To: design team
Subject: kick-off, mine-imaging radar robot

Our demining research group needs a remotely driven, wheeled field robot that images buried objects with two radars: a holographic one near 2 GHz, and an impulse one with one transmitter and four receivers, up to 2.4 GHz. Today people push the radars along test lanes by hand, and the positions are too poor for imaging. The lanes hold inert mines. We will build two robots a year.

**Scanning**
- Each radar covers at least 280 mm along the lane by 160 mm across while the vehicle stands still.
- Antenna centres stay at least 120 mm ahead of the front tyres.
- The holographic antenna scans at any height from 20 to 70 mm above the soil, and lifts to at least 250 mm for travel.
- Sweep speed is at least 400 mm/s, with position known within 2 mm.
- The scanning head has 0.5 kg to spare for later instruments.

**Vehicle**
- Mass 40 kg, so that two people can lift it.
- Parked, it fits a van bay 1,500 long, 600 wide and 900 mm high.
- At least 55 mm clear under the belly.
- At least 1.5 m/s on the level; climbs and holds 12 degrees.
- A stop button on the vehicle cuts all motion. From full speed on the level it stops within 1 m, and it never restarts by itself.
- 24 V supply, 105 W on average, 2.5 hours on a charge.
- Showers, dust, 0 to 40 °C.

**Interfaces**
- Leads to the radar antennas are 50 ohm with SMA connectors.

**Cost**
- Aim for 12,000 euros a robot in parts and workshop time, without the radar electronics.

Processes and suppliers are open.

**Design reasoning**

**1. What the brief loads onto the vehicle**

The radars must work well ahead of the wheels, so this is a balancing problem first. I estimate 5.5 kg for column and head, 1.9 kg for the bridge and carriage, 29 kg for the vehicle with its beams and deck electronics, 10 kg for the counterweight and 46 kg in all. I use 46 kg for every load, although the target is 40.

- Climbing 12°: 46 × 9.81 × sin 12° = 94 N, plus about 22 N of rolling drag.
- Lifting the head with its spare payload: 6 kg × 9.81 = 59 N.

**2. Scan with a gantry, not with the wheels**

Driving the vehicle to make the long scan axis would save a gantry axis, but slipping wheels can't hold 2 mm. A swinging arm needs stiff joints at full reach. I choose a gantry on two beams: 320 mm along x, 180 mm across, 300 mm up.

Both horizontal motors stay on the beams and share one GT2 belt laid in an H. A motor on the bridge would add 0.6 kg at the worst place.
- Each motor gives 0.36 N m / 6.05 mm = 60 N, at 500 mm/s.
- With about 7.9 kg moving, 60 N reaches 500 mm/s in some 16 mm.
- The H-belt's price is a couple that skews the bridge, at worst with both motors pulling across: 2 × 60 N × 0.178 m = 21 N m. The two long guide blocks share it.

**3. Let the column rise with the head**

With a fixed upright rail, the rail's foot would always hang near the soil. Here the slide's carriage is fixed and the rail travels, so its foot lifts too. The antenna's mouth runs from 15 to 315 mm above the soil.

The slide is bought: a 10 mm ball screw with 6 mm lead. Its motor gives 0.16 N m × 2π × 0.9 / 6 mm = 150 N against 59 N. A ball screw runs back under load, so the motor has a spring-applied brake.

**4. Keep the bridge from twisting**

The head hangs ahead of the bridge and twists it with about 9.1 N m, spare payload included. The bridge is 6061, 60 wide, with a 10 mm floor. Half the torque over 182 mm of half span gives 0.10°, or about 0.5 mm at the antenna's mouth.

The beams are 50 × 30 × 2 tube in 6063. About 50 N acting 0.55 m ahead of the front bolt gives 28 N m; over 3,000 mm³ that is 9 MPa.

**5. Balance it with iron**

With the head fully forward, head, payload and bridge pull about 39 N m over the front axle. Vehicle and deck electronics hold back only about 30. Five cast-iron plates with their rod, about 10 kg at 0.52 m behind that axle, add 51 N m. A longer tail with less iron would weigh less, but it would eat into the van bay and swing wider in turns.

**6. Two motors, four driven wheels**

Steered wheels need linkages; skid steering needs none. The track of 376 mm is wider than the 262 mm wheelbase, which eases turning. One 250 W gearmotor a side drives both axles by a toothed belt. Four wheel motors would add two units of 1.8 kg each.

- Torque a side: 0.61 × 16 × 30/24 × 0.8 = 9.8 N m, or 200 N at the ground from both sides.
- Turning on the spot at a friction of 0.7 needs about 11 N m a side, so it uses the 20 N m peak.
- Axles are 15 mm stainless 303 in two 6002 bearings. Half the robot on one wheel, 225 N at 37.5 mm, bends the axle to 25 MPa at the outer bearing; skidding sideways at a friction of 0.7 adds 158 N at 98 mm, or 47 MPa. The belt's two runs, an estimated 840 and 420 N at peak, pull the far axle with 1,250 N before preload; 23.5 mm out, that bends it to 89 MPa at the inner one.

Brakes are kept weak on purpose. They give 6.3 N m a side, or 128 N: 0.28 g. I estimate that the robot tips at 0.33 g with head and payload forward. With rolling drag the brakes reach 0.33 g too, so the computer refuses to drive unless the bridge is parked 213 mm behind its front stop, where 59 N m instead of 42 hold the robot down: about 0.46 g.

**7. A hull that opens from above**

The hull is a folded 3 mm 5052 tub with welded sides, and its belly is 65 mm up. Battery, drives and belts lie inside; the computer hangs under the hinged lid. Foam gaskets close the lid, the controller housing and the head box. The stop button and a radio stop each drop a self-holding relay, which cuts wheels and scanner and closes all five brakes. Only a reset key pulls it in again.

**8. Leads that follow three axes**

Nine leads pass from deck to carriage in a round chain that bends every way, then to the head in a flat link chain. A glass-fibre rod holds up the round chain's arch. The gantry motors don't travel, so their leads stay out of both chains.

**9. Plastic round the impulse array, metal round its electronics**

The array's case and carrier are printed plastic, so little metal stands near the brass dipoles. The pulser and sampling receiver sit in a bare aluminium box, because paint or anodising would break the contact that screens them.

**Making two a year**

The cost aim rules out injection moulds and extrusion dies for such numbers, and favours bought guides and a bought slide.
- Hull, lid, fenders, straps: 5052, laser cut, and bent where the piece isn't flat; one bend radius in each piece.
- Bridge, motor blocks, rail bases, column blocks: 6061, milled from bar.
- Axles, hubs, bearing housings: turned; axle seats ground.
- Brackets, rims, head holder: sintered PA12, which allows ribs and saddles in one piece.
- Housings: printed PETG with flat faces to print on. Array carrier: PETG too.
- Weight plates: sand cast from one pattern, with draft on the rim; their slots are milled.
- Bought: motors, guides, ball-screw slide, belts, bearings, chains, tyres, battery, computer and controls.

**Assembly**
1. Weld and coat the hull; fit axle cartridges, motors and belts.
2. Strap in the battery; fit power board and fenders.
3. Bolt on the left beam with its rail and motor. Thread on the rod with its plates hung and clamped, then fit the right beam.
4. Hang the lid; fit the wheels.
5. Mount the bridge, run it from end to end so that it sets the rails parallel, then tighten their clamps.
6. Fit and tension the belt; add column and head, chains, deck electronics and cables.

For service, run the bridge forward, pull the router's two plugs and turn two latches. The lid opens 55°. On a dead robot, one person holds the levers of both gantry brakes open while another pushes the bridge forward.

**Check against the brief**
- Scan field: met, 320 × 180 mm for each radar. Their centres lie 217 mm apart along the lane, so their fields share only 103 mm, and the vehicle must move before both have seen the whole of a patch.
- Ahead of the tyres: met, 142 mm at the rear end of travel.
- Heights: met. The full field is free with the antenna from 15 to 79 mm above the soil; it lifts to 315. Between 79 and 250 mm the array is level with the beams and the controller restricts it.
- Sweep speed: met by calculation, 500 mm/s.
- Position within 2 mm: to be tested. Tensioned to 40 N, the belt goes slack if both motors pull across with 60 N: limit that pull or tension it more.
- Spare 0.5 kg: met by calculation.
- Radars: the bought units cover 1.7 to 2.2 GHz and up to 2.4 GHz; the antennas' match is to be measured.
- Mass 40 kg: **missed**, about 46 kg. The counterweight is the price of the reach. Its plates hang on the rod in slots: with two nuts eased they lift off, which leaves about 38 kg. They may come off only with the bridge parked and must be put back before any drive, or the robot tips forward. A switch must guard this; none is drawn. Whether plates carried apart will do is for the buyer to say.
- Van bay: met, about 1,320 × 480 × 795 mm with the bridge parked 213 mm behind its front stop and the antenna 45 mm above the floor. With the head fully forward it would be too long, and with the head fully raised the cable chain's arch would stand too high.
- Belly clearance: met, 65 mm.
- Speed: met by calculation, 2 m/s.
- Slope of 12°: the climb is met by calculation, 200 N against 116. Holding is met by calculation too: the brakes give 128 N against 94, and still 102 without gear friction. That margin is thin, so test it at full mass. The speed ramp is fixed at 0.1 g everywhere, because at 0.3 g the robot may tip on the slope; a normal stop takes about 2 m.
- Stop within 1 m: about 0.72 m from 2 m/s, without the rotors' inertia, which leaves 0.14 s for relays and brakes; to be tested, and the top speed lowered if it fails. Without power the scanner's x and y axes would coast, at worst into their buffers, and creep on a slope. So each gantry motor has a spring-applied brake of 0.25 N m. Together they hold the bridge with 2 × 0.25 N m / 6.05 mm = 83 N while the wheels brake, against 7.9 × 9.81 × 0.33 = 26 N. The radio stop's receiver stands behind the stop button, and drops the relay when its signal fails too.
- No restart by itself: met by the relay.
- Run time: met by calculation. 270 Wh would last 2.6 h at 105 W, with little left for ageing, and strap, belts and power board leave little room for a larger case. So the pack has 35 dense cells of 3 Ah, seven in series and five abreast: 25.9 V × 15 Ah = 388 Wh. With 12 W more for gantry brakes and radio stop, that gives 388 / 117 = 3.3 h when new and 2.7 h at 80% of the capacity, too close to promise before the load is measured.
- SMA leads: met, with 50 ohm connectors.
- 24 V supply: 25.9 V nominal, but 7 × 4.2 V = 29.4 V fully charged; check every 24 V part for that or add a regulator.
- 105 W on average: **missed**, about 117 W. The gantry brakes and the radio stop add 12 W to the brief's 105, which still needs a load list. Save 12 W, first in the brakes' holding current, or ask the buyer.
- Showers and dust: to be tested. The router's sockets and the array's case lie open and need covers first. The impulse radar box closes on a conductive gasket, which keeps the screening. Its lid screws stand 42.5 mm apart, because over 170 mm the thin lid would bow off the seal. Conductive silicone bonds floor and walls, so the floor needs no closer screws.
- 0 to 40 °C: to be tested. The array carrier is PETG, because PLA may soften in strong sun.
- Cost: not costed. Price parts and workshop time against 12,000 euros before release. Bought guides, printed plastics and bent sheet serve it.

One further weak spot: beside its weld the hull side sees an estimated 55 MPa at rated wheel torque but 118 at peak, above what softened 5052 is sure to bear. Turning on the spot already goes past the rated torque, so the side needs a doubler round each bearing housing, and a new sum with the belt's 1,250 N, before release; then test it at peak.

**What comes next**
1. Hold the release until the cures for tipping, coasting and runaway are tested.
2. Ask the buyer whether plates carried apart will do, and whether 117 W will.

design.py (build123d, millimetres) builds the pieces and their assembly, and ends with product, the parts list, where each made piece names the folder of its shop programs. Its other words: bodies: what moves as one, the first standing still; joins: how the copies of a body hold; joints: a tree, each at 0 in the pose drawn; stops: copies that meet at the end of a range; loops: pins that close a linkage; couples: gears, screws, belts and cables; rolls: how it runs on the floor; cables: drawn only; order: each copy with the way it comes from, and how far; show: about six seconds of the product at work; along: threaded on before the wire is fixed; yearly: how many are made in a year; spec: the ratings, loads, sizes and flows of such a product; drives: what moves each axis; tools: tool points with their payload. Part 1 of 5:

FILE: design.py
"""Mine-imaging radar robot: a skid-steer vehicle that carries an H-belt gantry, a ball-screw column and two radars.

+x is the rear, -y the robot's left. Pieces of the column and head have the ball screw as their z axis.
"""
import math
from collections import namedtuple
from contextlib import contextmanager

from build123d import *


PITCH = {3: 0.5, 4: 0.7, 5: 0.8, 6: 1.0}
CLEAR = {3: 3.4, 4: 4.5, 5: 5.5, 6: 6.6, 20: 21}
CLINCH_HOLE = {3: 4.2, 4: 5.4}
STANDOFF_HOLE = {3: 4.2, 5: 7.1}
INSERT_L = {3: 6, 4: 8}
PILOT, PILOT_DEPTH = 2.3, 10  # for 2.9 screws in plastic
LEAD_IN, M3_DEPTH, COUNTERBORE_M3, COUNTERBORE_M4 = 0.5, 7.5, 6, 8
SEAT_FIT, JOURNAL_FIT = 0.015, 0.006  # bearing seats and keyways are so much under size (N7, P9), journals over (k5)
RIVET_NUT = {3: (5, 8), 4: (6, 10), 6: (9, 13)}
BOARD_T, BOARD_HOLE, STANDOFF_H = 1.6, 3.2, 8
GLAND_D, GROMMET_SQUEEZE = 12, 0.5
SMA_D, SMA_PITCH, SMA_HOLE, SMA_PIN = 6.35, 0.706, 6.5, 1.3  # SMA, 1/4-36 UNS

# Hull
HULL_X, HULL_Y, HULL_T, HULL_BEND_R = 233, 155, 3, 4
BELLY_Z, BELLY_SLOPE, HULL_TOP, HULL_FLANGE = 65, 63, 245, 28
FOAM_T, FOAM_GAP, GASKET_W, GASKET_X = 3, 2, 12, 223  # foam is drawn as cut, and squeezed by a third
LID_Z, LID_OVERHANG = HULL_TOP + FOAM_GAP, 19
DECK_Z, FLOOR_Z, WALL_Y = LID_Z + HULL_T, BELLY_Z + HULL_T, HULL_Y - HULL_T
MOUNT_X, MOUNT_SQUARE, MOUNT_H = 115, 120, 9  # deck mounts: M5 on 120 squares
MOUNT_Z = LID_Z + MOUNT_H
DECK_PLATE = 144
HINGE_Y, HINGE_W, HINGE_PITCH, HINGE_LID_X, HINGE_WALL_Z = 50, 36, 22, -199, 225
HINGE_AXIS, LID_OPEN = (-HULL_X - 3, DECK_Z + 1.5), 55
LATCHES, LATCH_D, LATCH_GRIP = [(190, -132), (190, 132)], 16, 2 * HULL_T + FOAM_GAP
CAM_T, CAM_REACH, CAM_RAMP, CAM_SQUARE = 3, 21, 2, 6  # it reaches 6 under the hull's flange
STAY_Y, STAY_FOOT, STAY_HEAD, STAY_PIN = 132, (80, 170), (-82, 225), 6
WHIPS = [(-110, -135), (-110, 135)]
GPS_AT = (-166, 118)
ANTENNA_SEAL_T, ANTENNA_SEAT_Z = 1, DECK_Z + 0.8  # rubber washers under the deck antennas, squeezed by a fifth
RISER_AT, GROMMET_HOLE = (186, 0), 25  # cables from the hull to the controller
RISER_SEAL_D, RISER_SEAL_BORE, RISER_SEAL_T = 50, 32, 9  # squeezed to 6
START_AT, START_HOLE, CHARGE_AT, CHARGE_HOLE, STOP_GLAND_AT = (-120, 180), 16, (-80, 180), 22, (110, 180)  # on the rear wall
KEYPAD_AT, KEYPAD, KEYPAD_PITCH, KEYPAD_TAIL = (-212, -112), (34, 64, 1.5), 19, (-200, -112)
HANDLE_PITCH, HANDLE_Z, HANDLE_REACH, HANDLE_BAR = 150, 234, 26, 8
FENDER_Z, FENDER_T, FENDER_Y, FENDER_LIP, FENDER_FLANGE = 218, 2, 215, 14, 22
FENDER_FROM, FENDER_FLANGE_TO, FENDER_LIP_TO = 45, 225, 232
FENDER_NOSE = [(247, 160), (254, 60)]
FENDER_SCREWS_X, FENDER_SCREW_Z = (58, 214), 203
TRAY_X, TRAY_Y, TRAY_H, TRAY_T, TRAY_FLANGE = 92, 123, 48, 1.5, 19
TRAY_SCREWS = (150, 270)
COMPUTER_Y, COMPUTER, COMPUTER_HOLES = -31, (170, 170, 30), (157, 155)  # mini-ITX
POWER_BOARD, POWER_BOARD_HOLES, POWER_BOARD_POSTS = (140, 60), (130, 50), [(0, -25), (0, 25)]  # on the battery strap
POWER_PLUGS = {"scanner": (-50, 22), "radar": (-32, 23), "router": (-21, 23), "computer": (-10, 23), "battery": (54, 14),
               "wheels": (-53, -23), "contactor": (-41, -23), "left brake": (-30, -23), "keypad": (-16, -23),
               "right brake": (10, -23), "stop": (21, -23), "start": (34, -22), "converter": (51, -22)}
BATTERY, BATTERY_PLAY, BATTERY_PAD_L = (150, 160, 80), 0.6, 120
STRAP_W, STRAP_T, STRAP_FOOT, STRAP_TAB, STRAP_STUD_PITCH = 64, 2, 22, 20, (176, 40)
STRAP_Z = FLOOR_Z + BATTERY[2] + FOAM_GAP
FUSE_Y, FUSE_HOLDER, CONTACTOR_Z, CONTACTOR, SWITCHGEAR_STUDS, UNIT_FOOT_T = 58, (30, 26, 24), 165, (32, 36, 42), 46, 1.5
FLOOR_UNIT_X, FLOOR_UNIT, FLOOR_UNIT_STUDS = 134, (62, 52, 26), 64  # wheel driver and converter

# Wheels and their drive; places across are given for the right side
WHEELBASE, TRACK, TYRE_D, TYRE_W, TREAD_BLOCKS = 262, 376, 196, 50, 24
TYRE_BORE, RIM_RIBS = 100, 12  # stretched onto the ribbed rim
AXLE_Z = TYRE_D / 2
RIM_D, RIM_FLANGE_D, RIM_WALL, RIM_WEB, RIM_PCD, RIM_SCREWS = 104, 114, 3, 4, 70, 6
HUB_Y, HUB_L, HUB_D, HUB_BORE, HUB_FLANGE_D, HUB_FLANGE_T = 160, 42, 30, 15.03, 84, 8
END_WASHER_D, END_WASHER_T, LOCK_WASHER_T = 28, 3, 1.6
AXLE_Y, AXLE_L, AXLE_D, AXLE_COLLAR_D, AXLE_COLLAR, AXLE_TAP = 86, 115, 15, 19, (41, 60), 14
KEY, KEY_DEPTH, KEYWAY_TO, KEYS_L, KEYS_AT = 5, 3, 9.8, (25, 36), (14.5, 94)  # DIN 6885, in pulley and hub
SPACER_D, SPACER_T = 20, 5
BEARING_D, BEARING_W = 32, 9  # 6002-2RS, whose lips seal the hull
HOUSING_Y, HOUSING_D, HOUSING_FLANGE_D, HOUSING_FLANGE_T, HOUSING_PCD = 114, 40, 58, 8, 50
HOUSING_EAR_D, HOUSING_EAR_PITCH = 12, 112  # the flange's ears spread the belt's pull along the hull's side
HOUSING_L, HOUSING_SPIGOT_D, HOUSING_LIP_D, HOUSING_LIP_T = 43, 38, 27, 2
CIRCLIP_AT, CIRCLIP_D, CIRCLIP_GROOVE = 3.8, 33.7, 1.3  # DIN 472 32 x 1.2
PULLEY_Y, PULLEY_W, AXLE_TEETH, MOTOR_TEETH, BELT_PITCH, BELT_W = 85, 28, 30, 24, 5, 25  # HTD 5M
MOTOR_AT, MOTOR_PILOT, MOTOR_PCD = (140, 176), 28, 42
MOTOR_SHAFT_D, MOTOR_KEY, MOTOR_KEY_TO = 12, 4, 7.5  # DIN 6885
MOTOR_PLATE, MOTOR_PLATE_T = [(88, 120), (195, 120), (195, 204), (114, 204), (88, 176)], 4
POSTS, POST_D, POST_L, POST_TAP = [(98, 130), (98, 165), (185, 130), (185, 188)], 12, 71, 11
ROLLER_AT, ROLLER_D, ROLLER_THROW, ROLLER_HUB_D, ROLLER_HUB_L = (150.5, 138), 32, 5, 20, 37  # its eccentric gives 5 of belt either way
ROLLER_PIVOT, ROLLER_POST_D, BELT_BACK = (ROLLER_AT[0], ROLLER_AT[1] + ROLLER_THROW), 16, 1.7

# Beams and counterweight
BEAM_FROM, BEAM_TO, BEAM_Y, BEAM_Z, BEAM_W, BEAM_H, BEAM_WALL = -593, 418, 185, 237, 50, 30, 2
BEAM_TOP = BEAM_Z + BEAM_H / 2
BEAM_SCREWS_X, BEAM_SCREW_Z, ACCESS_D = (-100, 0, 100), 235, 10
BRACKET_X, BRACKET_TOP, BRACKET_KNEE, BRACKET_TIP, BRACKET_T, BRACKET_WEB = 117, 228, 208, 143, 5, 8
SLEEVE_D = 12  # keeps the beams' screws from bearing on the nylon
STOP_AT, STOP_BOX, STOP_SCREW_PITCH = (115, 200), (56, 56, 46), 72  # on top of the right beam
RADIO_STOP_X, RADIO_BOX_H = 260, 36  # the radio stop's receiver, behind the stop box
ROD_X, ROD_D, ROD_L, NUT_H, WASHER_T = 391, 20, 480, 18, 3
WEIGHTS, WEIGHT_D, WEIGHT_T, WEIGHT_EDGE = 5, 175, 17, 3
WEIGHT_HUB_D, WEIGHT_RIM_D, WEIGHT_RECESS, WEIGHT_DRAFT, WEIGHT_PARTING = 50, 146, 10.1, 0.3, -4
WEIGHT_DROP = 8  # the plates' middle lies so much under the rod, so that they hang with their slots down
ROUTER_X, ROUTER_Y, ROUTER, TIES_X, TIE_W, TIE_T, TIE_SLOT_Z = 250, -209, (154, 22, 120), (-17, 17), 4.8, 1.2, 8

# Gantry
RAIL_FROM, RAIL_TO, RAIL_W, RAIL_H = -582, -173, 39, 58
RAIL_X, RAIL_L = (RAIL_FROM + RAIL_TO) / 2, RAIL_TO - RAIL_FROM
BASE_W, BASE_FLOOR, BASE_WALL, BASE_H, BASE_GROOVE, BASE_SHOULDER, BASE_SPOT_FACE = 32, 7, 3.5, 32, 2.5, 1, 16
COVER_WALL, SLIDE_PLAY = 2, 0.3
COVER_Y, COVER_FROM, COVER_LIP = (BASE_W - RAIL_W) / 2 + COVER_WALL, 22, 14
COVER_SCREWS = [(-150, 27), (150, 27)]
CAP_T, CAP_HOOD, CAP_SCREWS = 4, 16, [(-9, 3.5), (9, 3.5)]
CLAMPS_X, CLAMP_OFFSET, CLAMP_L, CLAMP_W, CLAMP_H = (-528, -197), 19, 40, 8, 4.8
CLAMP_PLAY, CLAMP_HEEL, CLAMP_RELIEF = 0.6, 2, 0.5
Guide = namedtuple("Guide", "w h pitch seat block_l block_w block_h gap holes tap")
MGN12H = Guide(w=12, h=8, pitch=25, seat=3.5, block_l=45.4, block_w=27, block_h=13, gap=3, holes=20, tap=3.5)
MGN15H = Guide(w=15, h=10, pitch=40, seat=5.5, block_l=58.8, block_w=32, block_h=16, gap=4, holes=25, tap=4)
X_GUIDE_OFFSET, X_GUIDE_SPAN, X_GUIDE_SCREWS = -3, (-182.5, 197.5), range(-150, 151, 50)
Y_GUIDE_L, Y_GUIDE_SCREWS = 245, range(-100, 101, MGN15H.pitch)
BRIDGE_X, BRIDGE_W, BRIDGE_L, BRIDGE_FLOOR, BRIDGE_H, BRIDGE_WALL, BRIDGE_WALL_L = -316, 60, 393, 10, 20, 3, 320
BRIDGE_Z, BRIDGE_SEAT = BEAM_TOP + BASE_FLOOR + MGN12H.block_h, 7  # the screw heads lie flush, under the belt
IDLER_Z = BRIDGE_Z + BRIDGE_FLOOR
IDLER_D, IDLER_H, H_BELT_Z, H_BELT_T, H_BELT_LEAD = 12, 11, IDLER_Z + 6, 1.4, 38  # GT2, 19 teeth
BELT_R = (IDLER_D + H_BELT_T) / 2
CORNER_IDLER_X, CORNER_IDLER_Y, FRONT_IDLER_X, IDLER_POST_D = 25, BEAM_Y - 2 * BELT_R, -572, 14
END_BUFFER_D, END_BUFFER_H, REAR_BUFFER_Y = 10, 6, 169
STEPPER, STEPPER_L, STEPPER_HOLES, STEPPER_PILOT, STEPPER_TAP = 42, 69, 31, 22, 4.5  # NEMA 17
STEPPER_SEAMS = (8, 36, 43)
GANTRY_BRAKE_L = 30  # on top of the gantry motors
STEPPER_SEAT, STEPPER_WELL_D, PILOT_BORE_DEPTH = 56, 7, 8  # its screws come up through the motor block
STEPPER_SHAFT_D, STEPPER_SHAFT_L = 5, 24
MOTOR_BLOCK_X, MOTOR_BLOCK_H, MOTOR_BLOCK_FEET, MOTOR_BLOCK_TAP = RAIL_TO + STEPPER / 2, 82, [(-14, 0), (14, 0)], 11
WINDOW_W, WINDOW_H, WINDOW_Z, WINDOW_R = 22, 52, 50, 5.5
BLUE_COVER, BLUE_COVER_T, BLUE_COVER_RIM = (36, 58), 1.5, 4.2
HOOK_W, HOOK_T, HOOK_BARB, HOOK_ROOM, PRY_NOTCH = 10, 1.1, 0.8, 1.5, (10, 3, 0.6)
SHAFT_SEAT_D, SHAFT_SEAT_DEPTH, SHAFT_PASSAGE_D = 16, 17, 13  # 688
SHAFT_Z, SHAFT_D, SHAFT_L, SHAFT_HUB_D, SHAFT_HUB_L, SHAFT_BORE, SHAFT_BORE_L, SHAFT_SCREW_Z = 12, 8, 62, 16, 22, 5.02, 17, 54
LAMP_D, LAMP_H = 44, 42

# Carriage and column, about the screw's axis
SCREW_X, HEAD_Y = -383, -45
X_RANGE, Y_RANGE, Z_RANGE = (-213, 107), (-45, 135), (-30, 270)
ANGLE_X, ANGLE_Z, ANGLE_FOOT, ANGLE_H, ANGLE_T, ANGLE_W = 16, IDLER_Z + MGN15H.block_h, 80, 120, 8, 54
GUSSET_T, GUSSET_LEG, GUSSET_TOP, GUSSET_TOE = 3, 75, 22, 11
Y_BUFFER_D, STOP_POST_D = 14, 14  # one buffer alone stops carriage and head from full speed
STOP_POST_H = ANGLE_Z + Y_BUFFER_D - IDLER_Z
Y_STOP = HEAD_Y + Y_RANGE[1] + ANGLE_W / 2 + GUSSET_T + END_BUFFER_H + STOP_POST_D / 2
CARRIAGE_L, CARRIAGE_W, CARRIAGE_HOLES = 76, 37.4, 30
CARRIAGE_Z = 394  # the upper buffers land on it with the antenna's mouth 10 above the soil
Y_BLOCK_X = BRIDGE_X - SCREW_X
BELT_RUN_X = Y_BLOCK_X - CORNER_IDLER_X + BELT_R
BELT_CLAMP_W, BELT_CLAMP_L, BELT_CLAMP_FROM, BELT_CLAMP_SCREWS = 16, 90, IDLER_Z + 1, [(45.5, -14), (45.5, 14)]
GRIP_L, GRIP_H, SHIMS, SHIM_T, JACK_SCREWS = 16, 11, 4, 1.5, [(BELT_RUN_X - 4, H_BELT_Z), (BELT_RUN_X + 4, H_BELT_Z)]
GRIP_TAKE_UP = SHIMS * SHIM_T
GRIP_Y = (BELT_CLAMP_L + GRIP_L) / 2 + GRIP_TAKE_UP
COLUMN_BACK, COLUMN_FACE, COLUMN_W, COLUMN_FLOOR, COLUMN_FROM, COLUMN_TO, COLUMN_SEAT = -17, 14, 60, 8, 80, 470, 3.5
COLUMN_END_HOLES = [(x, y) for x in (-10, 7) for y in (-24.5, 24.5)]
COLUMN_HOLES_Y, HOLDER_SCREWS_Z, HEAD_BOX_SCREWS_Z = 13, (100, 170), (264, 280)
SCREW_D, SCREW_LEAD, SCREW_JOURNAL = 10, 6, 6
END_PLATE_T, END_BEARING_D, END_BEARING_W, END_PASSAGE_D = 10, 15, 5, 12  # 696
BEARING_BLOCK_H, TOP_BEARING_D, TOP_BEARING_W, TOP_PASSAGE_D = 20, 19, 6, 15  # a pair of 626
COUPLING_HOUSING_H, COUPLING_WINDOW, COUPLING_SEAT, HOUSING_CORNER = 48, (24, 36), 28, 2
FLANGE_T, FLANGE_SEAT, FLANGE_SPIGOT, FLANGE_PILOT_DEPTH, FLANGE_PASSAGE_D, FLANGE_SCREWS = 8, 4, 2, 2.5, 18, (35, 52)
Z_MOTOR_Z = COLUMN_TO + BEARING_BLOCK_H + COUPLING_HOUSING_H + FLANGE_T
COUPLING_Z, COUPLING_L = 507, 26
BUFFERS, HOME_SWITCH_AT, HOME_SWITCH_HOLES = [(4, -13), (4, 13)], (9, 100), 12
FLAG_T, FLAG_W, FLAG_L, FLAG_H, FLAG_Z, FLAG_SCREWS_X = 1.5, 16, 28, 12, 362, (13, 22)  # faces the switch, 1 away, from z 254 to 270

# Cable chains
LINK_PITCH, LINK_H, LINK_W, LINK_CHEEK, LINK_PIN, LINK_BEND = 43, 25, 30, 2, 7, (-5, 45)
CHAIN_START = (47, 392)
LINK_HEADINGS = [79] * 6 + [86, 102, 128, 156, 183, 211, 238, 264] + [273] * 7
ARCH_LINKS, CROWN = range(6, 16), 11
YOKE_SCREWS, YOKE_T, YOKE_ARM_T, YOKE_FROM, YOKE_TO, CHAIN_TAB_T = [(-5.5, 357), (5.5, 357)], 5, 4, 349, 365, 4
YOKE_ARM = [(24, 349), (33, 349), (33, 396, 3), (84, 381, 3), (84, 340), (94, 340), (94, 388, 5), (36, 406, 5), (24, 402, 3)]
YOKE_BAR, HOSE_START_SCREWS = (80, 94, 340, 350), [(87, -8), (87, 8)]
CHAIN_FOOT_T, CHAIN_END_SCREW_Y = 3, 21
HOSE_D, HOSE_PITCH, HOSE_BALL, HOSE_START, HOSE_END = 34, 23, 10, (113, 0, 378), (-122, 42, 298)
HOSE_FOOT_SCREWS = (-26, -40)
SPINE_D, SPINE_CHAMBER, SPINE_START_X, SPINE_END, SPINE_SOCKET = 1.2, 162, 100, (8, 8), 8  # glass-fibre rod that holds the round chain up
HOSE_HEADINGS = [(-37, 72), (-39, 56), (-37, 45), (-32, 34), (-25, 23), (-17, 10), (-8, -6), (7, -19), (25, -30), (42, -36),
                 (62, -38), (79, -37), (90, -36), (98, -36), (103, -39), (110, -47), (128, -60), (162, -72)]  # bearing, climb

# Head
ANTENNA_X, ANTENNA_Z, ANTENNA_D, ANTENNA_L, ANTENNA_WALL, ANTENNA_SCREW_Z = -95, 45, 120, 197, 3, 133
ANTENNA_CAP_D, ANTENNA_CAP_H, ANTENNA_CAP_T, ANTENNA_CAP_SEAT = 128, 24, 3, ANTENNA_D + 0.5
FEED_Z, FEED_D, FEED_L, FEED_BORE, FEED_CUP = ANTENNA_Z + ANTENNA_L - 61, 4, 34, 1.4, 5  # a quarter guide wavelength under the cap
HOLDER_FRONT, HOLDER_FROM, HOLDER_TO, HOLDER_D, HOLDER_RIB, HOLDER_WALL = -167, 115, 186, 132, 4, 10
HOLDER_BACK_W, HOLDER_BACK_FROM, NECK_W, FEED_NOTCH = 100, 85, 120, 18
ARRAY_AF, ARRAY_H, ARRAY_WALL, ARRAY_FLOOR, ARRAY_BACK = 290, 48, 3, 2.1, 6
ARRAY_X, ARRAY_Z = HOLDER_FRONT - ARRAY_AF / 2, HOLDER_TO - ARRAY_H
ARRAY_SCREWS = [(y, z) for y in (-45, 45) for z in (20, 38)]
CARRIER_AF, CARRIER_RING, CARRIER_ARM, CARRIER_T, CARRIER_POST, CARRIER_H, CARRIER_SCREW_R = 272, 13, 20, 8.4, (30, 24), 25.2, 62
RECEIVER_R, RECEIVER, TRANSMITTER, TRANSMITTER_TURN = 104, (112, 56), (128, 62), 45
ELEMENT_T, ELEMENT_FLAT, ELEMENT_WAIST, ELEMENT_DROOP, ELEMENT_BEND_R, ELEMENT_SCREW_PITCH = 0.5, 32, 44, 18, 1, (21, 13)
FEED_DROP, FEED_WELL_D, SCREEN_TIP_D, FEED_TIP_D = 2.4, 13, 9, 4  # the fed wing lies so much under the screened one
DRAIN_D, ARRAY_DRAINS_R = 5, (90, 148)
HEAD_BOX_FRONT, HEAD_BOX_W, HEAD_BOX_FROM, HEAD_BOX_TO, BOX_WALL, BOX_RIB = -160, 64, 248, 357, 3, 12
HEAD_BOX_PORTS, SMALL_GROMMET_HOLE = [(5, 334), (5, 290)], 12
ACQUISITION_AT, ACQUISITION_BOARD, ACQUISITION_HOLES, BOSS_D, BOSS_H = (-100, 322), (100, 44), (92, 36), 7.5, 7.2
RF_UNITS_X, RF_UNIT_Z, RF_UNIT, RF_UNIT_HOLES = (-134, -105, -76, -47), 275, (22, 24, 14), 32
ACQUISITION_PLUGS = {"home": (-34, 14), "I": (-21, 15), "Q": (-10, 15), "oscillator": (33, 15), "control": (-32, -14), "USB": (50, 0)}
USB_HUB, USB_HUB_AT = (40, 20, 9), (-112, 12, 345)
SENSOR_HOLDER, SENSOR_SCREWS, SENSOR_POCKET = (34, 116, 22), [(-48, 130), (8, 130)], 3
CAMERA_Y, CAMERA, RANGER_Y, RANGER, SENSOR_SEAT = -21, (17, 68, 7.4), 37, (29, 35, 18), 7

# Controller housing and impulse radar box
CASE, CASE_FLOOR, CASE_R, CASE_BOSS = (196, 224, 94), 5.1, 6, 11
CASE_FOOT_D, CASE_FOOT_BORE, CASE_STANDOFF_H, WIDE_WASHER_T, RISER_COLLAR_H, CASE_DRAINS = 22, 7.5, 14, 1.2, 10, (164, 206)
CASE_SKIRT, CASE_SKIRT_T, CASE_SCREW_EDGE = 4, 2, 7
CASE_PORTS, CASE_LID_H, CASE_LID_BEVEL, CASE_LID_SEAT = [(-60, 44), (0, 44), (60, 44)], 17, 10, 8
CASE_TONGUE_Y, CASE_TONGUE = 88, 16  # the radar box covers the lid's fourth corner, so that screw enters from the rear
DIN_RIB_H, DIN_L, DIN_SCREWS_Y = 10.2, 206, (-90, 90)  # EN 60715 rail, 35 x 7.5
CONTROLLER_Y, STEPPER_DRIVES_Y = -36, (42, 65, 88)
RADAR_AT, RADAR_BOX, RADAR_WALL, RADAR_PLATE_T = (154, 38), (235, 220, 29.2), 6, 1.5
RADAR_FRAME_W = 12
RADAR_SEAL_T, RADAR_LID_SCREWS_AT = 0.8, (-85, -42.5, 0, 42.5, 85)  # the gasket is drawn as squeezed
RADAR_Z = MOUNT_Z + CASE[2] + CASE_LID_H
RADAR_SCREW_PITCH, RADAR_FEET, RADAR_GLANDS_Y = 170, [(x, y) for x in (-95, 30) for y in (-92, 40)], (15, 50)
SWITCH_AT, SWITCH_HOLES, RADAR_JACKS = (3, -20), 42, [(-74, -5), (60, -3), (-4, 49)]
SAMPLER_AT, SAMPLER, SAMPLER_HOLES = (0, -52), (160, 66, 14), (150, 56)
PULSER_AT, PULSER_BOARD, PULSER_HOLES = (-45, 74), (80, 46), (70, 36)
PULSER_PLUGS = {"supply": (-24, -15), "sampler": (-8, -16), "pulse": (30, 0)}

X, Y, Z = Vector(1, 0, 0), Vector(0, 1, 0), Vector(0, 0, 1)
AXES = {"X": X, "Y": Y, "Z": Z}
CUT = Mode.SUBTRACT


# Patterns, sketches and features. A sketch across X is drawn in (y, z), across Y in (x, z), across Z in (x, y).

def corners(w, h=None, at=(0, 0)):
    return [(at[0] + i * w / 2, at[1] + j * (h or w) / 2) for i in (-1, 1) for j in (-1, 1)]


def circle_of(d, count, start=0, at=(0, 0)):
    turns = [math.radians(start + k * 360 / count) for k in range(count)]
    return [(at[0] + d / 2 * math.cos(a), at[1] + d / 2 * math.sin(a)) for a in turns]


def discs(d, points=((0, 0),)):
    with BuildSketch() as s:
        with Locations(*points):
            Circle(d / 2)
    return s.sketch


def rects(w, h, points=((0, 0),), r=0, turn=0):
    with BuildSketch() as s:
        with Locations(*points):
            RectangleRounded(w, h, r, turn) if r else Rectangle(w, h, turn)
    return s.sketch


def border(w, h, width, r, at=(0, 0)):
    with BuildSketch() as s:
        add(rects(w, h, [at], r))
        add(rects(w - 2 * width, h - 2 * width, [at], max(r - width, 0)), mode=CUT)
    return s.sketch


def slots(length, w, points=((0, 0),), turn=0):
    with BuildSketch() as s:
        with Locations(*points):
            SlotOverall(length, w, turn)
    return s.sketch


def regular(across_flats, sides):
    with BuildSketch() as s:
        RegularPolygon(across_flats / 2, sides, major_radius=False, rotation=22.5 if sides == 8 else 0)
    return s.sketch


def outline(points):
    """A polygon; a corner (u, v, radius) is rounded."""
    area = sum(a[0] * b[1] - a[1] * b[0] for a, b in zip(points, points[1:] + points[:1]))
    with BuildSketch() as s:
        Polygon(*[p[:2] for p in points][::1 if area > 0 else -1], align=None)
        for p in points:
            if len(p) > 2:
                fillet(s.vertices().sort_by_distance((p[0], p[1], 0))[0], p[2])
    return s.sketch


def folded(middle, t, r):
    """The section of a sheet of thickness t, bent along its middle line at inside radius r."""
    points = [Vector(*p) for p in middle]
    normals = [Z.cross(b - a).normalized() for a, b in zip(points, points[1:])]
    faces = []
    for side in (1, -1):
        face = []
        for p, a, b in zip(points, normals[:1] + normals, normals + normals[-1:]):
            q, turn = p + (a + b) * (side * t / 2 / (1 + a.dot(b))), a.cross(b).Z * side
            face.append((q.X, q.Y) if abs(turn) < 1e-6 else (q.X, q.Y, r if turn > 0 else r + t))
        faces += face[::side]
    return outline(faces)


def mirrored(half):
    return [(-p[0], *p[1:]) for p in half[::-1]] + half


def pad(sketch, axis, a, b, mode=Mode.ADD):
    plane = {"X": Plane.YZ.offset(a), "Y": Plane.XZ.offset(-a), "Z": Plane.XY.offset(a)}[axis]
    extrude(plane * sketch, amount=abs(b - a), dir=AXES[axis] * math.copysign(1, b - a), mode=mode)


def block(x0, x1, y0, y1, z0, z1, mode=Mode.ADD):
    pad(rects(abs(x1 - x0), abs(y1 - y0), [((x0 + x1) / 2, (y0 + y1) / 2)]), "Z", z0, z1, mode)


def holes(d, points, axis, a, b):
    pad(discs(d, points), axis, a, b, CUT)


def turned(profile, mode=Mode.ADD):
    revolve(Plane.XZ * outline(profile), Axis.Z, mode=mode)


def on(point, way=Z, x=None):
    """The place of a piece whose own z points that way."""
    way = Vector(way)
    return Plane(Vector(point), x or (Y if abs(way.X) > 0.9 else X), way).location


def spot(axis, point, s):
    return {"X": (s, *point), "Y": (point[0], s, point[1]), "Z": (*point, s)}[axis]


def tapped(d, points, axis, a, b):
    """Blind threads from the face at a to b, drilled two pitches deeper."""
    depth, core = abs(b - a), d - PITCH[d]
    drilled = depth + 2 * PITCH[d]
    with BuildPart() as tool:
        turned([(0, 0), (d / 2, 0), (d / 2, depth), (core / 2, depth), (core / 2, drilled), (0, drilled + 0.3 * core)])
    add([on(spot(axis, p, a), AXES[axis] * math.copysign(1, b - a)) * tool.part for p in points], mode=CUT)


def make_ring(outside, bore, z0, z1):
    with BuildPart() as p:
        turned([(bore / 2, z0), (outside / 2, z0), (outside / 2, z1), (bore / 2, z1)])
    return p.part


AXLES = [(-WHEELBASE / 2, AXLE_Z), (WHEELBASE / 2, AXLE_Z)]
HOUSING_EARS = circle_of(HOUSING_EAR_PITCH, 2)
HOUSING_SCREWS = HOUSING_EARS + circle_of(HOUSING_PCD, 2, 90)
HOUSING_HOLES = {(x, z): [(x + u, z + v) for u, v in HOUSING_SCREWS] for x, z in AXLES}
FENDER_HOLES = [(s * x, FENDER_SCREW_Z) for s in (-1, 1) for x in FENDER_SCREWS_X]
HINGE_SCREWS_Y = [s * HINGE_Y + k * HINGE_PITCH / 2 for s in (-1, 1) for k in (-1, 1)]
STRAP_STUDS = corners(*STRAP_STUD_PITCH)
FUSE_STUDS, CONTACTOR_STUDS = circle_of(SWITCHGEAR_STUDS, 2, at=(0, FUSE_Y)), circle_of(SWITCHGEAR_STUDS, 2, at=(0, CONTACTOR_Z))
HANDLE_SCREWS = circle_of(HANDLE_PITCH, 2, at=(0, HANDLE_Z))
STOP_SCREWS = [p for x in (STOP_AT[0], RADIO_STOP_X) for p in circle_of(STOP_SCREW_PITCH, 2, at=(x, STOP_AT[1] - BEAM_Y))]
UNIT_STUDS = corners(2 * FLOOR_UNIT_X, FLOOR_UNIT_STUDS)
DECK_MOUNTS = corners(MOUNT_SQUARE, at=(-MOUNT_X, 0)) + corners(MOUNT_SQUARE, at=(MOUNT_X, 0))
POWER_BOARD_SCREWS = corners(*POWER_BOARD_HOLES) + POWER_BOARD_POSTS
TRAY_STANDOFFS = corners(*COMPUTER_HOLES, (0, COMPUTER_Y))
HOSE_FOOT_HOLES = [(HOSE_END[0] + x, HOSE_END[1]) for x in HOSE_FOOT_SCREWS]
BRIDGE_SCREWS = [p for s in (-1, 1) for p in corners(MGN12H.holes, at=(0, s * (BEAM_Y + X_GUIDE_OFFSET)))]
CLAMP_SCREWS = [(x, s * CLAMP_OFFSET) for x in CLAMPS_X for s in (-1, 1)]
CORNER_IDLERS = corners(2 * CORNER_IDLER_X, 2 * CORNER_IDLER_Y)
Y_STOPS = [(0, -Y_STOP), (0, Y_STOP)]
Y_BLOCK_SCREWS = corners(MGN15H.holes, at=(Y_BLOCK_X, 0))
BASE_POSTS = [(s * (FRONT_IDLER_X - RAIL_X), 0) for s in (-1, 1)]
BASE_CAP_SCREWS = [(y + COVER_Y, z) for y, z in CAP_SCREWS]
BASE_COVER_SCREWS = [(x + s * CAP_HOOD / 2, z) for x, z in COVER_SCREWS for s in (-1, 1)]
HOLDER_SCREWS = [(s * COLUMN_HOLES_Y, z) for s in (-1, 1) for z in HOLDER_SCREWS_Z]
HEAD_BOX_SCREWS = [(s * COLUMN_HOLES_Y, z) for s in (-1, 1) for z in HEAD_BOX_SCREWS_Z]
HEAD_BOX_AT = ((HEAD_BOX_FRONT + COLUMN_BACK) / 2, (HEAD_BOX_FROM + HEAD_BOX_TO) / 2)
HEAD_BOX = (COLUMN_BACK - HEAD_BOX_FRONT, HEAD_BOX_TO - HEAD_BOX_FROM)
HEAD_LID_SCREWS = corners(HEAD_BOX[0] - BOX_RIB - BOX_WALL, HEAD_BOX[1] - BOX_RIB - BOX_WALL, HEAD_BOX_AT)
RF_UNIT_SCREWS = [(x, RF_UNIT_Z + s * RF_UNIT_HOLES / 2) for x in RF_UNITS_X for s in (-1, 1)]
CASE_LID_SCREWS = corners(CASE[0] - 2 * CASE_SCREW_EDGE, CASE[1] - 2 * CASE_SCREW_EDGE)[:3]
CASE_REAR_SCREW = [(CASE_TONGUE_Y, CASE[2] - CASE_TONGUE / 2)]
HOME_SWITCH_SCREWS = circle_of(HOME_SWITCH_HOLES, 2, 90, HOME_SWITCH_AT)
RADAR_SCREWS = corners(RADAR_SCREW_PITCH, RADAR_BOX[1] - RADAR_WALL) + corners(RADAR_BOX[0] - RADAR_WALL, RADAR_SCREW_PITCH)
RADAR_LID_SCREWS = [p for u in RADAR_LID_SCREWS_AT for s in (-1, 1)
                    for p in ((u, s * (RADAR_BOX[1] - RADAR_WALL) / 2), (s * (RADAR_BOX[0] - RADAR_WALL) / 2, u))]
RADAR_STANDOFFS = corners(*SAMPLER_HOLES, SAMPLER_AT) + corners(*PULSER_HOLES, PULSER_AT)
SWITCH_SCREWS = [(SWITCH_AT[0] + s * SWITCH_HOLES / 2, SWITCH_AT[1]) for s in (-1, 1)]
ELEMENTS = [(p, 90 * k + 90) for k, p in enumerate(circle_of(2 * RECEIVER_R, 4))] + [((0, 0), TRANSMITTER_TURN)]
ELEMENT_SCREWS = [tuple(Vector(*p) + Vector(*q).rotate(Axis.Z, turn))[:2] for p, turn in ELEMENTS for q in corners(*ELEMENT_SCREW_PITCH)]
CHAIN_PINS = [CHAIN_START]
for heading in map(math.radians, LINK_HEADINGS):
    CHAIN_PINS.append((CHAIN_PINS[-1][0] + LINK_PITCH * math.cos(heading), CHAIN_PINS[-1][1] + LINK_PITCH * math.sin(heading)))
CHAIN_END_SCREWS = [(round(CHAIN_PINS[-1][0]), s * CHAIN_END_SCREW_Y) for s in (-1, 1)]


# Hull

def make_hull_tub(drilled=True):
    x, z, knee = HULL_X - HULL_T / 2, BELLY_Z + HULL_T / 2, BELLY_SLOPE
    middle = mirrored([(x - knee, z), (x, z + knee), (x, HULL_TOP - HULL_T / 2), (HULL_X - HULL_FLANGE, HULL_TOP - HULL_T / 2)])
    with BuildPart() as p:
        pad(folded(middle, HULL_T, HULL_BEND_R), "Y", -WALL_Y, WALL_Y)
        holes(4, STRAP_STUDS + UNIT_STUDS, "Z", BELLY_Z, FLOOR_Z)
        holes(CLINCH_HOLE[4], [(y, HINGE_WALL_Z) for y in HINGE_SCREWS_Y], "X", -HULL_X, HULL_T - HULL_X)
        holes(4, CONTACTOR_STUDS, "X", -HULL_X, HULL_T - HULL_X)
        if drilled:
            holes(CLEAR[4], HANDLE_SCREWS, "X", -HULL_X, HULL_T - HULL_X)
        for d, where in ((START_HOLE, START_AT), (CHARGE_HOLE, CHARGE_AT), (GLAND_D, STOP_GLAND_AT)):
            holes(d + 0.3, [where], "X", HULL_X - HULL_T, HULL_X)
    return p.part


def make_hull_side(side):
    knee, r = BELLY_SLOPE + 0.9, HULL_BEND_R + HULL_T
    with BuildPart() as p:
        pad(outline(mirrored([(HULL_X - knee, BELLY_Z, r), (HULL_X, BELLY_Z + knee, r), (HULL_X, HULL_TOP, r)])), "Y", 0, HULL_T)
        holes(HOUSING_SPIGOT_D + 0.3, AXLES, "Y", 0, HULL_T)
        holes(CLEAR[4], [q for axle in AXLES for q in HOUSING_HOLES[axle]], "Y", 0, HULL_T)
        holes(CLEAR[5], POSTS, "Y", 0, HULL_T)
        holes(CLEAR[6], [ROLLER_PIVOT], "Y", 0, HULL_T)
        holes(CLINCH_HOLE[4], FENDER_HOLES, "Y", 0, HULL_T)
        holes(CLEAR[6], [(x, BEAM_SCREW_Z) for x in BEAM_SCREWS_X], "Y", 0, HULL_T)
        if side > 0:
            holes(CLEAR[4], [STAY_FOOT], "Y", 0, HULL_T)
    return p.part


def make_left_hull_side():
    return make_hull_side(-1)


def make_right_hull_side():
    return make_hull_side(1)


def make_lid():
    with BuildPart() as p:
        pad(rects(2 * HULL_X + LID_OVERHANG, 2 * HULL_Y, [(LID_OVERHANG / 2, 0)], 5), "Z", 0, HULL_T)
        holes(STANDOFF_HOLE[5], DECK_MOUNTS, "Z", 0, HULL_T)
        holes(CLEAR[4], corners(*TRAY_SCREWS), "Z", 0, HULL_T)
        holes(LATCH_D + 0.3, LATCHES, "Z", 0, HULL_T)
        holes(CLINCH_HOLE[4], [(HINGE_LID_X, y) for y in HINGE_SCREWS_Y], "Z", 0, HULL_T)
        holes(SMA_HOLE, WHIPS + [GPS_AT], "Z", 0, HULL_T)
        holes(CLEAR[5], [KEYPAD_TAIL], "Z", 0, HULL_T)
        holes(GROMMET_HOLE, [RISER_AT], "Z", 0, HULL_T)
    return p.part


def make_lid_gasket():
    with BuildPart() as p:
        pad(rects(2 * GASKET_X, 2 * HULL_Y, r=5), "Z", 0, FOAM_T)
        pad(rects(2 * (GASKET_X - GASKET_W), 2 * (HULL_Y - GASKET_W), r=5), "Z", 0, FOAM_T, CUT)
    return p.part


def make_riser_seal():
    return make_ring(RISER_SEAL_D, RISER_SEAL_BORE, 0, RISER_SEAL_T)


def make_battery_pad():
    with BuildPart() as p:
        pad(rects(BATTERY_PAD_L, STRAP_W, r=3), "Z", 0, FOAM_T)
    return p.part


def make_fender():
    t, bend = FENDER_T, 2 * FENDER_T
    inner, relief = HULL_Y + bend, HULL_Y + bend + t
    half = [(HULL_X + 0.5, relief, 1), (FENDER_FLANGE_TO, relief, 1), (FENDER_FLANGE_TO, inner), (FENDER_FROM, inner),
            (FENDER_FROM, FENDER_Y - bend), (FENDER_LIP_TO, FENDER_Y - bend), *[(x, y, 40) for x, y in FENDER_NOSE]]
    with BuildPart() as p:
        pad(outline(half + [(q[0], -q[1], *q[2:]) for q in half[::-1]]), "Z", -t, 0)
        for s in (-1, 1):
            flange, lip = s * (HULL_Y + t / 2), s * (FENDER_Y - t / 2)
            pad(folded([(flange, -FENDER_FLANGE), (flange, -t / 2), (flange + s * 10, -t / 2)], t, t), "X", FENDER_FROM, FENDER_FLANGE_TO)
            pad(folded([(lip, -FENDER_LIP), (lip, -t / 2), (lip - s * 10, -t / 2)], t, t), "X", FENDER_FROM, FENDER_LIP_TO)
            holes(CLEAR[4], [(x, FENDER_SCREW_Z - FENDER_Z) for x in FENDER_SCREWS_X], "Y", s * HULL_Y, s * (HULL_Y + t))
    return p.part


def make_tray():
    t = TRAY_T
    with BuildPart() as p:
        pad(folded(mirrored([(TRAY_Y, t / 2), (TRAY_Y, TRAY_H - t / 2), (TRAY_Y + TRAY_FLANGE, TRAY_H - t / 2)]), t, t), "X", -TRAY_X, TRAY_X)
        holes(STANDOFF_HOLE[3], TRAY_STANDOFFS, "Z", 0, t)
        holes(CLINCH_HOLE[4], corners(*TRAY_SCREWS), "Z", TRAY_H - t, TRAY_H)
        holes(CLEAR[4], [(STAY_HEAD[0], STAY_HEAD[1] - LID_Z + TRAY_H)], "Y", TRAY_Y - t, TRAY_Y + t)
        pad(slots(110, 10, [(0, COMPUTER_Y + 24 * k) for k in range(-2, 3)]), "Z", 0, t, CUT)  # air for the computer
    return p.part


def make_battery_strap():
    t, (length, width, height) = STRAP_T, BATTERY
    x, y, z = (length + t) / 2 + BATTERY_PLAY, (width + t) / 2 + BATTERY_PLAY, height + FOAM_GAP + t / 2
    with BuildPart() as p:
        pad(folded(mirrored([(x, z), (x, t / 2), (x + STRAP_FOOT, t / 2)]), t, t), "Y", -STRAP_W / 2, STRAP_W / 2)
        pad(folded(mirrored([(y, z), (y, z - STRAP_TAB)]), t, t), "X", -STRAP_W / 2, STRAP_W / 2)
        holes(CLEAR[5], STRAP_STUDS, "Z", 0, t)
        holes(STANDOFF_HOLE[3], POWER_BOARD_SCREWS, "Z", z - t, z + t)
        holes(4, FUSE_STUDS, "Z", z - t, z + t)
    return p.part


def make_deck_plate():
    with BuildPart() as p:
        pad(rects(DECK_PLATE, DECK_PLATE, r=10), "Z", 0, HULL_T)
        holes(CLEAR[5], corners(MOUNT_SQUARE), "Z", 0, HULL_T)
        holes(CLINCH_HOLE[4], [(x + MOUNT_X, y) for x, y in HOSE_FOOT_HOLES], "Z", 0, HULL_T)
    return p.part


def make_board(size, screws):
    with BuildPart() as p:
        pad(rects(*size), "Z", 0, BOARD_T)
        holes(BOARD_HOLE, screws, "Z", 0, BOARD_T)
    return p.part


def make_power_board():
    return make_board(POWER_BOARD, POWER_BOARD_SCREWS)


def make_acquisition_board():
    return make_board(ACQUISITION_BOARD, corners(*ACQUISITION_HOLES))


def make_pulser_board():
    return make_board(PULSER_BOARD, corners(*PULSER_HOLES))


# Wheel drive

def make_bearing_housing():
    c, seat, face, lip = LEAD_IN, (BEARING_D - SEAT_FIT) / 2, WALL_Y - HOUSING_Y, HOUSING_L - HOUSING_LIP_T
    body, flange, ear, spigot = HOUSING_D / 2, HOUSING_FLANGE_D / 2, HOUSING_EAR_D / 2, HOUSING_SPIGOT_D / 2
    flank = math.asin(2 * (flange - ear) / HOUSING_EAR_PITCH)
    tip, crest = flange / math.sin(flank), flange / math.cos(flank)
    with BuildPart() as p:
        pad(outline([(tip, 0, ear), (0, crest, flange), (-tip, 0, ear), (0, -crest, flange)]), "Z", face - HOUSING_FLANGE_T, face)
        holes(HOUSING_D, [(0, 0)], "Z", face - HOUSING_FLANGE_T, face)
        turned([(seat + c, 0), (body - c, 0), (body, c), (body, face), (spigot, face), (spigot, HOUSING_L - c), (spigot - c, HOUSING_L),
                (HOUSING_LIP_D / 2, HOUSING_L), (HOUSING_LIP_D / 2, lip), (seat, lip), (seat, c)])
        holes(CIRCLIP_D, [(0, 0)], "Z", CIRCLIP_AT - CIRCLIP_GROOVE, CIRCLIP_AT)
        holes(4, HOUSING_SCREWS, "Z", face - HOUSING_FLANGE_T, face)
    return p.part


def make_axle():
    c, r, (a, b) = LEAD_IN, (AXLE_D + JOURNAL_FIT) / 2, AXLE_COLLAR
    with BuildPart() as p:
        turned([(0, 0), (r - c, 0), (r, c), (r, a), (AXLE_COLLAR_D / 2, a), (AXLE_COLLAR_D / 2, b), (r, b), (r, AXLE_L - c), (r - c, AXLE_L), (0, AXLE_L)])
        tapped(6, [(0, 0)], "Z", 0, AXLE_TAP)
        tapped(6, [(0, 0)], "Z", AXLE_L, AXLE_L - AXLE_TAP)
        for length, z in zip(KEYS_L, KEYS_AT):
            pad(slots(length, KEY - SEAT_FIT, [(0, z)], 90), "X", AXLE_D / 2 - KEY_DEPTH, r, CUT)
    return p.part


def make_wheel_hub():
    c, r, bore, seat = LEAD_IN, HUB_D / 2, HUB_BORE / 2, TRACK / 2 - RIM_WEB - HUB_Y
    with BuildPart() as p:
        turned([(bore + c, 0), (r - c, 0), (r, c), (r, seat - HUB_FLANGE_T), (HUB_FLANGE_D / 2, seat - HUB_FLANGE_T), (HUB_FLANGE_D / 2, seat),
                (r, seat), (r, HUB_L - c), (r - c, HUB_L), (bore, HUB_L), (bore, c)])
        block(0, KEYWAY_TO, -KEY / 2, KEY / 2, 0, HUB_L, CUT)
        holes(4, circle_of(RIM_PCD, RIM_SCREWS, 30), "Z", seat - HUB_FLANGE_T, seat)
    return p.part


def make_axle_spacer():
    return make_ring(SPACER_D, AXLE_D + 0.5, 0, SPACER_T)


def make_end_washer():
    return make_ring(END_WASHER_D, CLEAR[6], 0, END_WASHER_T)


def make_rim_half():
    r, w, bore = RIM_D / 2, TYRE_W / 2, HUB_D / 2 + 0.2
    with BuildPart() as p:
        turned([(bore, 0), (r, 0), (r, w - RIM_WALL), (RIM_FLANGE_D / 2, w - RIM_WALL), (RIM_FLANGE_D / 2, w, 1.5), (r - RIM_WALL, w, 2),
                (r - RIM_WALL, RIM_WEB, 2), (bore, RIM_WEB)])
        for k in range(RIM_SCREWS):
            rib = outline([(HUB_FLANGE_D / 2 + 1, RIM_WEB - 1), (r - 1, RIM_WEB - 1), (r - 1, w - RIM_WALL), (r - RIM_WALL - 1, w - RIM_WALL)])
            extrude(Rot(0, 0, k * 360 / RIM_SCREWS) * (Plane.XZ * rib), amount=RIM_WALL / 2, both=True)
        pad(discs(RIM_WALL, circle_of(RIM_D, RIM_RIBS, 15)), "Z", 0, w - RIM_WALL)  # these drive the tyre
        holes(CLEAR[4], circle_of(RIM_PCD, RIM_SCREWS, 30), "Z", 0, RIM_WEB)
        holes(16, circle_of(RIM_PCD - 10, RIM_SCREWS), "Z", 0, RIM_WEB)
    return p.part


def make_motor_plate():
    with BuildPart() as p:
        pad(outline([(*corner, 8) for corner in MOTOR_PLATE]), "Y", 0, MOTOR_PLATE_T)
        holes(MOTOR_PILOT + 0.3, [MOTOR_AT], "Y", 0, MOTOR_PLATE_T)
        holes(CLEAR[5], circle_of(MOTOR_PCD, 4, 45, MOTOR_AT) + POSTS, "Y", 0, MOTOR_PLATE_T)
        holes(CLEAR[6], [ROLLER_PIVOT], "Y", 0, MOTOR_PLATE_T)
    return p.part


def make_post(d, length, thread):
    with BuildPart() as p:
        pad(discs(d), "Z", 0, length)
        chamfer(p.edges().filter_by(GeomType.CIRCLE), LEAD_IN)
        tapped(thread, [(0, 0)], "Z", 0, POST_TAP)
        tapped(thread, [(0, 0)], "Z", length, length - POST_TAP)
    return p.part


def make_motor_post():
    return make_post(POST_D, POST_L, 5)


def make_roller_post():
    return make_post(ROLLER_POST_D, POST_L - ROLLER_HUB_L, 6)


# Beams and counterweight

def make_beam(side):
    top, inner = BEAM_H / 2, -side * BEAM_W / 2
    feet = [(MOTOR_BLOCK_X + x, y) for x, y in MOTOR_BLOCK_FEET]
    with BuildPart() as p:
        pad(rects(BEAM_W, BEAM_H), "X", BEAM_FROM, BEAM_TO)
        pad(rects(BEAM_W - 2 * BEAM_WALL, BEAM_H - 2 * BEAM_WALL), "X", BEAM_FROM, BEAM_TO, CUT)
        holes(CLEAR[ROD_D], [(ROD_X, 0)], "Y", -BEAM_W / 2, BEAM_W / 2)
        holes(RIVET_NUT[6][0], [(x, BEAM_SCREW_Z - BEAM_Z) for x in BEAM_SCREWS_X], "Y", inner, inner + side * BEAM_WALL)
        holes(RIVET_NUT[3][0], CLAMP_SCREWS, "Z", top - BEAM_WALL, top)
        holes(CLEAR[5], feet, "Z", top - BEAM_WALL, top)
        holes(ACCESS_D, feet, "Z", -top, BEAM_WALL - top)
        if side > 0:
            holes(RIVET_NUT[4][0], STOP_SCREWS, "Z", top - BEAM_WALL, top)
    return p.part


def make_left_beam():
    return make_beam(-1)


def make_right_beam():
    return make_beam(1)

def make_side_bracket():
    skirt, seat = FENDER_Y + 1, BEAM_Z - BEAM_H / 2
    with BuildPart() as p:
        pad(outline([(0, BRACKET_TIP, 4)] + mirrored([(BRACKET_X, BRACKET_TOP), (BRACKET_X - 10, BRACKET_KNEE)])), "Y", skirt, skirt + BRACKET_T)
        pad(outline([(HULL_Y, FENDER_Z), (skirt, FENDER_Z), (skirt, BRACKET_TOP), (BEAM_Y + BEAM_W / 2 + 0.5, BRACKET_TOP),
                     (BEAM_Y + BEAM_W / 2 + 0.5, seat), (BEAM_Y - BEAM_W / 2, seat), (BEAM_Y - BEAM_W / 2, HULL_TOP), (HULL_Y, HULL_TOP)]),
            "X", 5 - BRACKET_X, BRACKET_X - 5)
        block(-BRACKET_WEB / 2, BRACKET_WEB / 2, HULL_Y, skirt, BRACKET_TIP + 7, FENDER_Z)  # strut between the wheels
        holes(SLEEVE_D + 0.4, [(x, BEAM_SCREW_Z) for x in BEAM_SCREWS_X], "Y", HULL_Y, BEAM_Y)
    return p.part


def make_bracket_sleeve():
    return make_ring(SLEEVE_D, CLEAR[6], 0, BRACKET_T)


def make_weight_plate(bore=CLEAR[ROD_D]):
    r, h, floor = WEIGHT_D / 2, WEIGHT_T / 2, WEIGHT_T / 2 - WEIGHT_RECESS
    with BuildPart() as p:
        turned([(0, -h), (r - WEIGHT_DRAFT, -h, WEIGHT_EDGE), (r, WEIGHT_PARTING), (r - WEIGHT_DRAFT, h, WEIGHT_EDGE), (WEIGHT_RIM_D / 2 + 1, h, 2),
                (WEIGHT_RIM_D / 2 - 1, floor, 4), (WEIGHT_HUB_D / 2 + 1, floor, 4), (WEIGHT_HUB_D / 2 - 1, h, 2), (0, h)])
        if bore:  # a milled slot, by which the plate lifts off the rod
            holes(bore, [(0, -WEIGHT_DROP)], "Z", -h, h)
            block(-bore / 2, bore / 2, -WEIGHT_DROP, r + 1, -h, h, CUT)
    return p.part


# Gantry

def make_rail_base():
    """Alike from both ends, so that one piece serves both sides. The guide rail lies against the shoulder."""
    w, g = BASE_W / 2, BASE_GROOVE
    foot = mirrored([(w, 0), (w, g), (w - g, g), (w - g, 2 * g), (w, 2 * g)])
    with BuildPart() as p:
        pad(outline(foot + [(w, BASE_H), (w - BASE_WALL, BASE_H), (w - BASE_WALL, BASE_FLOOR), (-w, BASE_FLOOR)]), "X", -RAIL_L / 2, RAIL_L / 2)
        block(-RAIL_L / 2, RAIL_L / 2, X_GUIDE_OFFSET + MGN12H.w / 2, w, BASE_FLOOR, BASE_FLOOR + BASE_SHOULDER)
        holes(3, [(x, X_GUIDE_OFFSET) for x in X_GUIDE_SCREWS], "Z", 0, BASE_FLOOR)
        holes(4, BASE_POSTS, "Z", 0, BASE_FLOOR)
        holes(BASE_SPOT_FACE, BASE_POSTS, "Z", BASE_FLOOR, BASE_H)
        holes(3, BASE_COVER_SCREWS, "Y", w - BASE_WALL, w)
        for s in (-1, 1):
            tapped(3, BASE_CAP_SCREWS, "X", s * RAIL_L / 2, s * (RAIL_L / 2 - M3_DEPTH))
    return p.part


COVER_L = RAIL_L - CAP_HOOD - 2 * SLIDE_PLAY


def make_rail_cover():
    t = COVER_WALL
    y, z = (RAIL_W - t) / 2, RAIL_H - t / 2
    with BuildPart() as p:
        pad(folded([(y, COVER_FROM), (y, z), (-y, z), (-y, RAIL_H - COVER_LIP)], t, t), "X", -COVER_L / 2, COVER_L / 2)
        holes(CLEAR[3], COVER_SCREWS, "Y", 0, RAIL_W)
    return p.part


def make_rail_cap():
    w, t = RAIL_W / 2, COVER_WALL
    with BuildPart() as p:
        pad(outline(mirrored([(w, 0), (w, RAIL_H, 2 * t)])), "X", -CAP_T, CAP_HOOD)
        block(0, CAP_HOOD, -w, w, 0, BASE_H + SLIDE_PLAY, CUT)
        block(0, CAP_HOOD, t - w, w - t, BASE_H, RAIL_H - 2 * t, CUT)
        holes(CLEAR[3], CAP_SCREWS, "X", -CAP_T, 0)
    return p.part


CLAMP_SIDE = BASE_W / 2 + CLAMP_PLAY - CLAMP_OFFSET
CLAMP_NOSE, CLAMP_BACK = CLAMP_SIDE - BASE_GROOVE, CLAMP_SIDE + CLAMP_W


def make_foot_clamp():
    """It stands on its heel, so that the screw presses the nose down."""
    with BuildPart() as p:
        block(-CLAMP_L / 2, CLAMP_L / 2, CLAMP_NOSE, CLAMP_BACK, 0, CLAMP_H)
        block(-CLAMP_L / 2, CLAMP_L / 2, CLAMP_NOSE, CLAMP_BACK - CLAMP_HEEL, 0, CLAMP_RELIEF, CUT)
        block(-CLAMP_L / 2, CLAMP_L / 2, CLAMP_NOSE, CLAMP_SIDE, 0, BASE_GROOVE, CUT)
        holes(CLEAR[3], [(0, 0)], "Z", 0, CLAMP_H)
    return p.part


def make_motor_block():
    w = STEPPER / 2
    with BuildPart() as p:
        pad(rects(STEPPER, STEPPER), "Z", 0, MOTOR_BLOCK_H)
        for axis, start in (("X", -w), ("Y", -WINDOW_W / 2 - HOOK_ROOM)):
            pad(rects(WINDOW_W, WINDOW_H, [(0, WINDOW_Z)], WINDOW_R), axis, start, w, CUT)
        holes(STEPPER_PILOT + 0.1, [(0, 0)], "Z", MOTOR_BLOCK_H - PILOT_BORE_DEPTH, MOTOR_BLOCK_H)
        holes(SHAFT_SEAT_D - SEAT_FIT, [(0, 0)], "Z", 0, SHAFT_SEAT_DEPTH)
        holes(SHAFT_PASSAGE_D, [(0, 0)], "Z", 0, WINDOW_Z)
        holes(CLEAR[3], corners(STEPPER_HOLES), "Z", 0, MOTOR_BLOCK_H)
        holes(STEPPER_WELL_D, corners(STEPPER_HOLES), "Z", 0, STEPPER_SEAT)
        tapped(5, MOTOR_BLOCK_FEET, "Z", 0, MOTOR_BLOCK_TAP)
    return p.part


def make_window_cover():
    w, catch, rim = WINDOW_W / 2, (STEPPER - WINDOW_W) / 2 + SLIDE_PLAY, -BLUE_COVER_RIM
    crest, tip = -catch - HOOK_BARB, -catch - 3.5  # the barb's back slopes at 45 degrees, so that a pull frees it
    hook = [(w - HOOK_T, 0), (w, 0), (w, -catch), (w + HOOK_BARB, crest), (w + HOOK_BARB, crest - 0.7), (w, tip), (w - HOOK_T, tip)]
    with BuildPart() as p:
        pad(rects(*BLUE_COVER, r=2), "Z", 0, BLUE_COVER_T)
        pad(rects(PRY_NOTCH[0], 2 * PRY_NOTCH[1], circle_of(BLUE_COVER[1], 2, 90)), "Z", 0, PRY_NOTCH[2], CUT)
        pad(rects(WINDOW_W - 2 * SLIDE_PLAY, WINDOW_H - 2 * SLIDE_PLAY, r=WINDOW_R), "Z", rim, 0)
        pad(rects(WINDOW_W - 4, WINDOW_H - 4, r=WINDOW_R - 1.7), "Z", rim, 0, CUT)
        pad(rects(WINDOW_W, 3.6 * HOOK_W), "Z", rim, 0, CUT)
        for s in (-1, 1):  # staggered, so that two covers share a corner post
            pad(outline([(s * x, z) for x, z in hook]), "Y", s * HOOK_W / 2, s * 1.5 * HOOK_W)
    return p.part


def make_drive_shaft():
    c, r, hub = LEAD_IN, (SHAFT_D + JOURNAL_FIT) / 2, SHAFT_HUB_D / 2
    with BuildPart() as p:
        turned([(0, 0), (r - c, 0), (r, c), (r, SHAFT_L - SHAFT_HUB_L), (hub, SHAFT_L - SHAFT_HUB_L), (hub, SHAFT_L - c), (hub - c, SHAFT_L), (0, SHAFT_L)])
        holes(SHAFT_BORE, [(0, 0)], "Z", SHAFT_L - SHAFT_BORE_L, SHAFT_L)
        holes(3, [(0, SHAFT_SCREW_Z)], "X", 0, hub)
    return p.part


IDLER_POST_H = IDLER_Z - BEAM_TOP - BASE_FLOOR


def make_idler_post():
    return make_ring(IDLER_POST_D, CLEAR[4], 0, IDLER_POST_H)


def make_stop_post():
    return make_ring(STOP_POST_D, CLEAR[4], 0, STOP_POST_H)
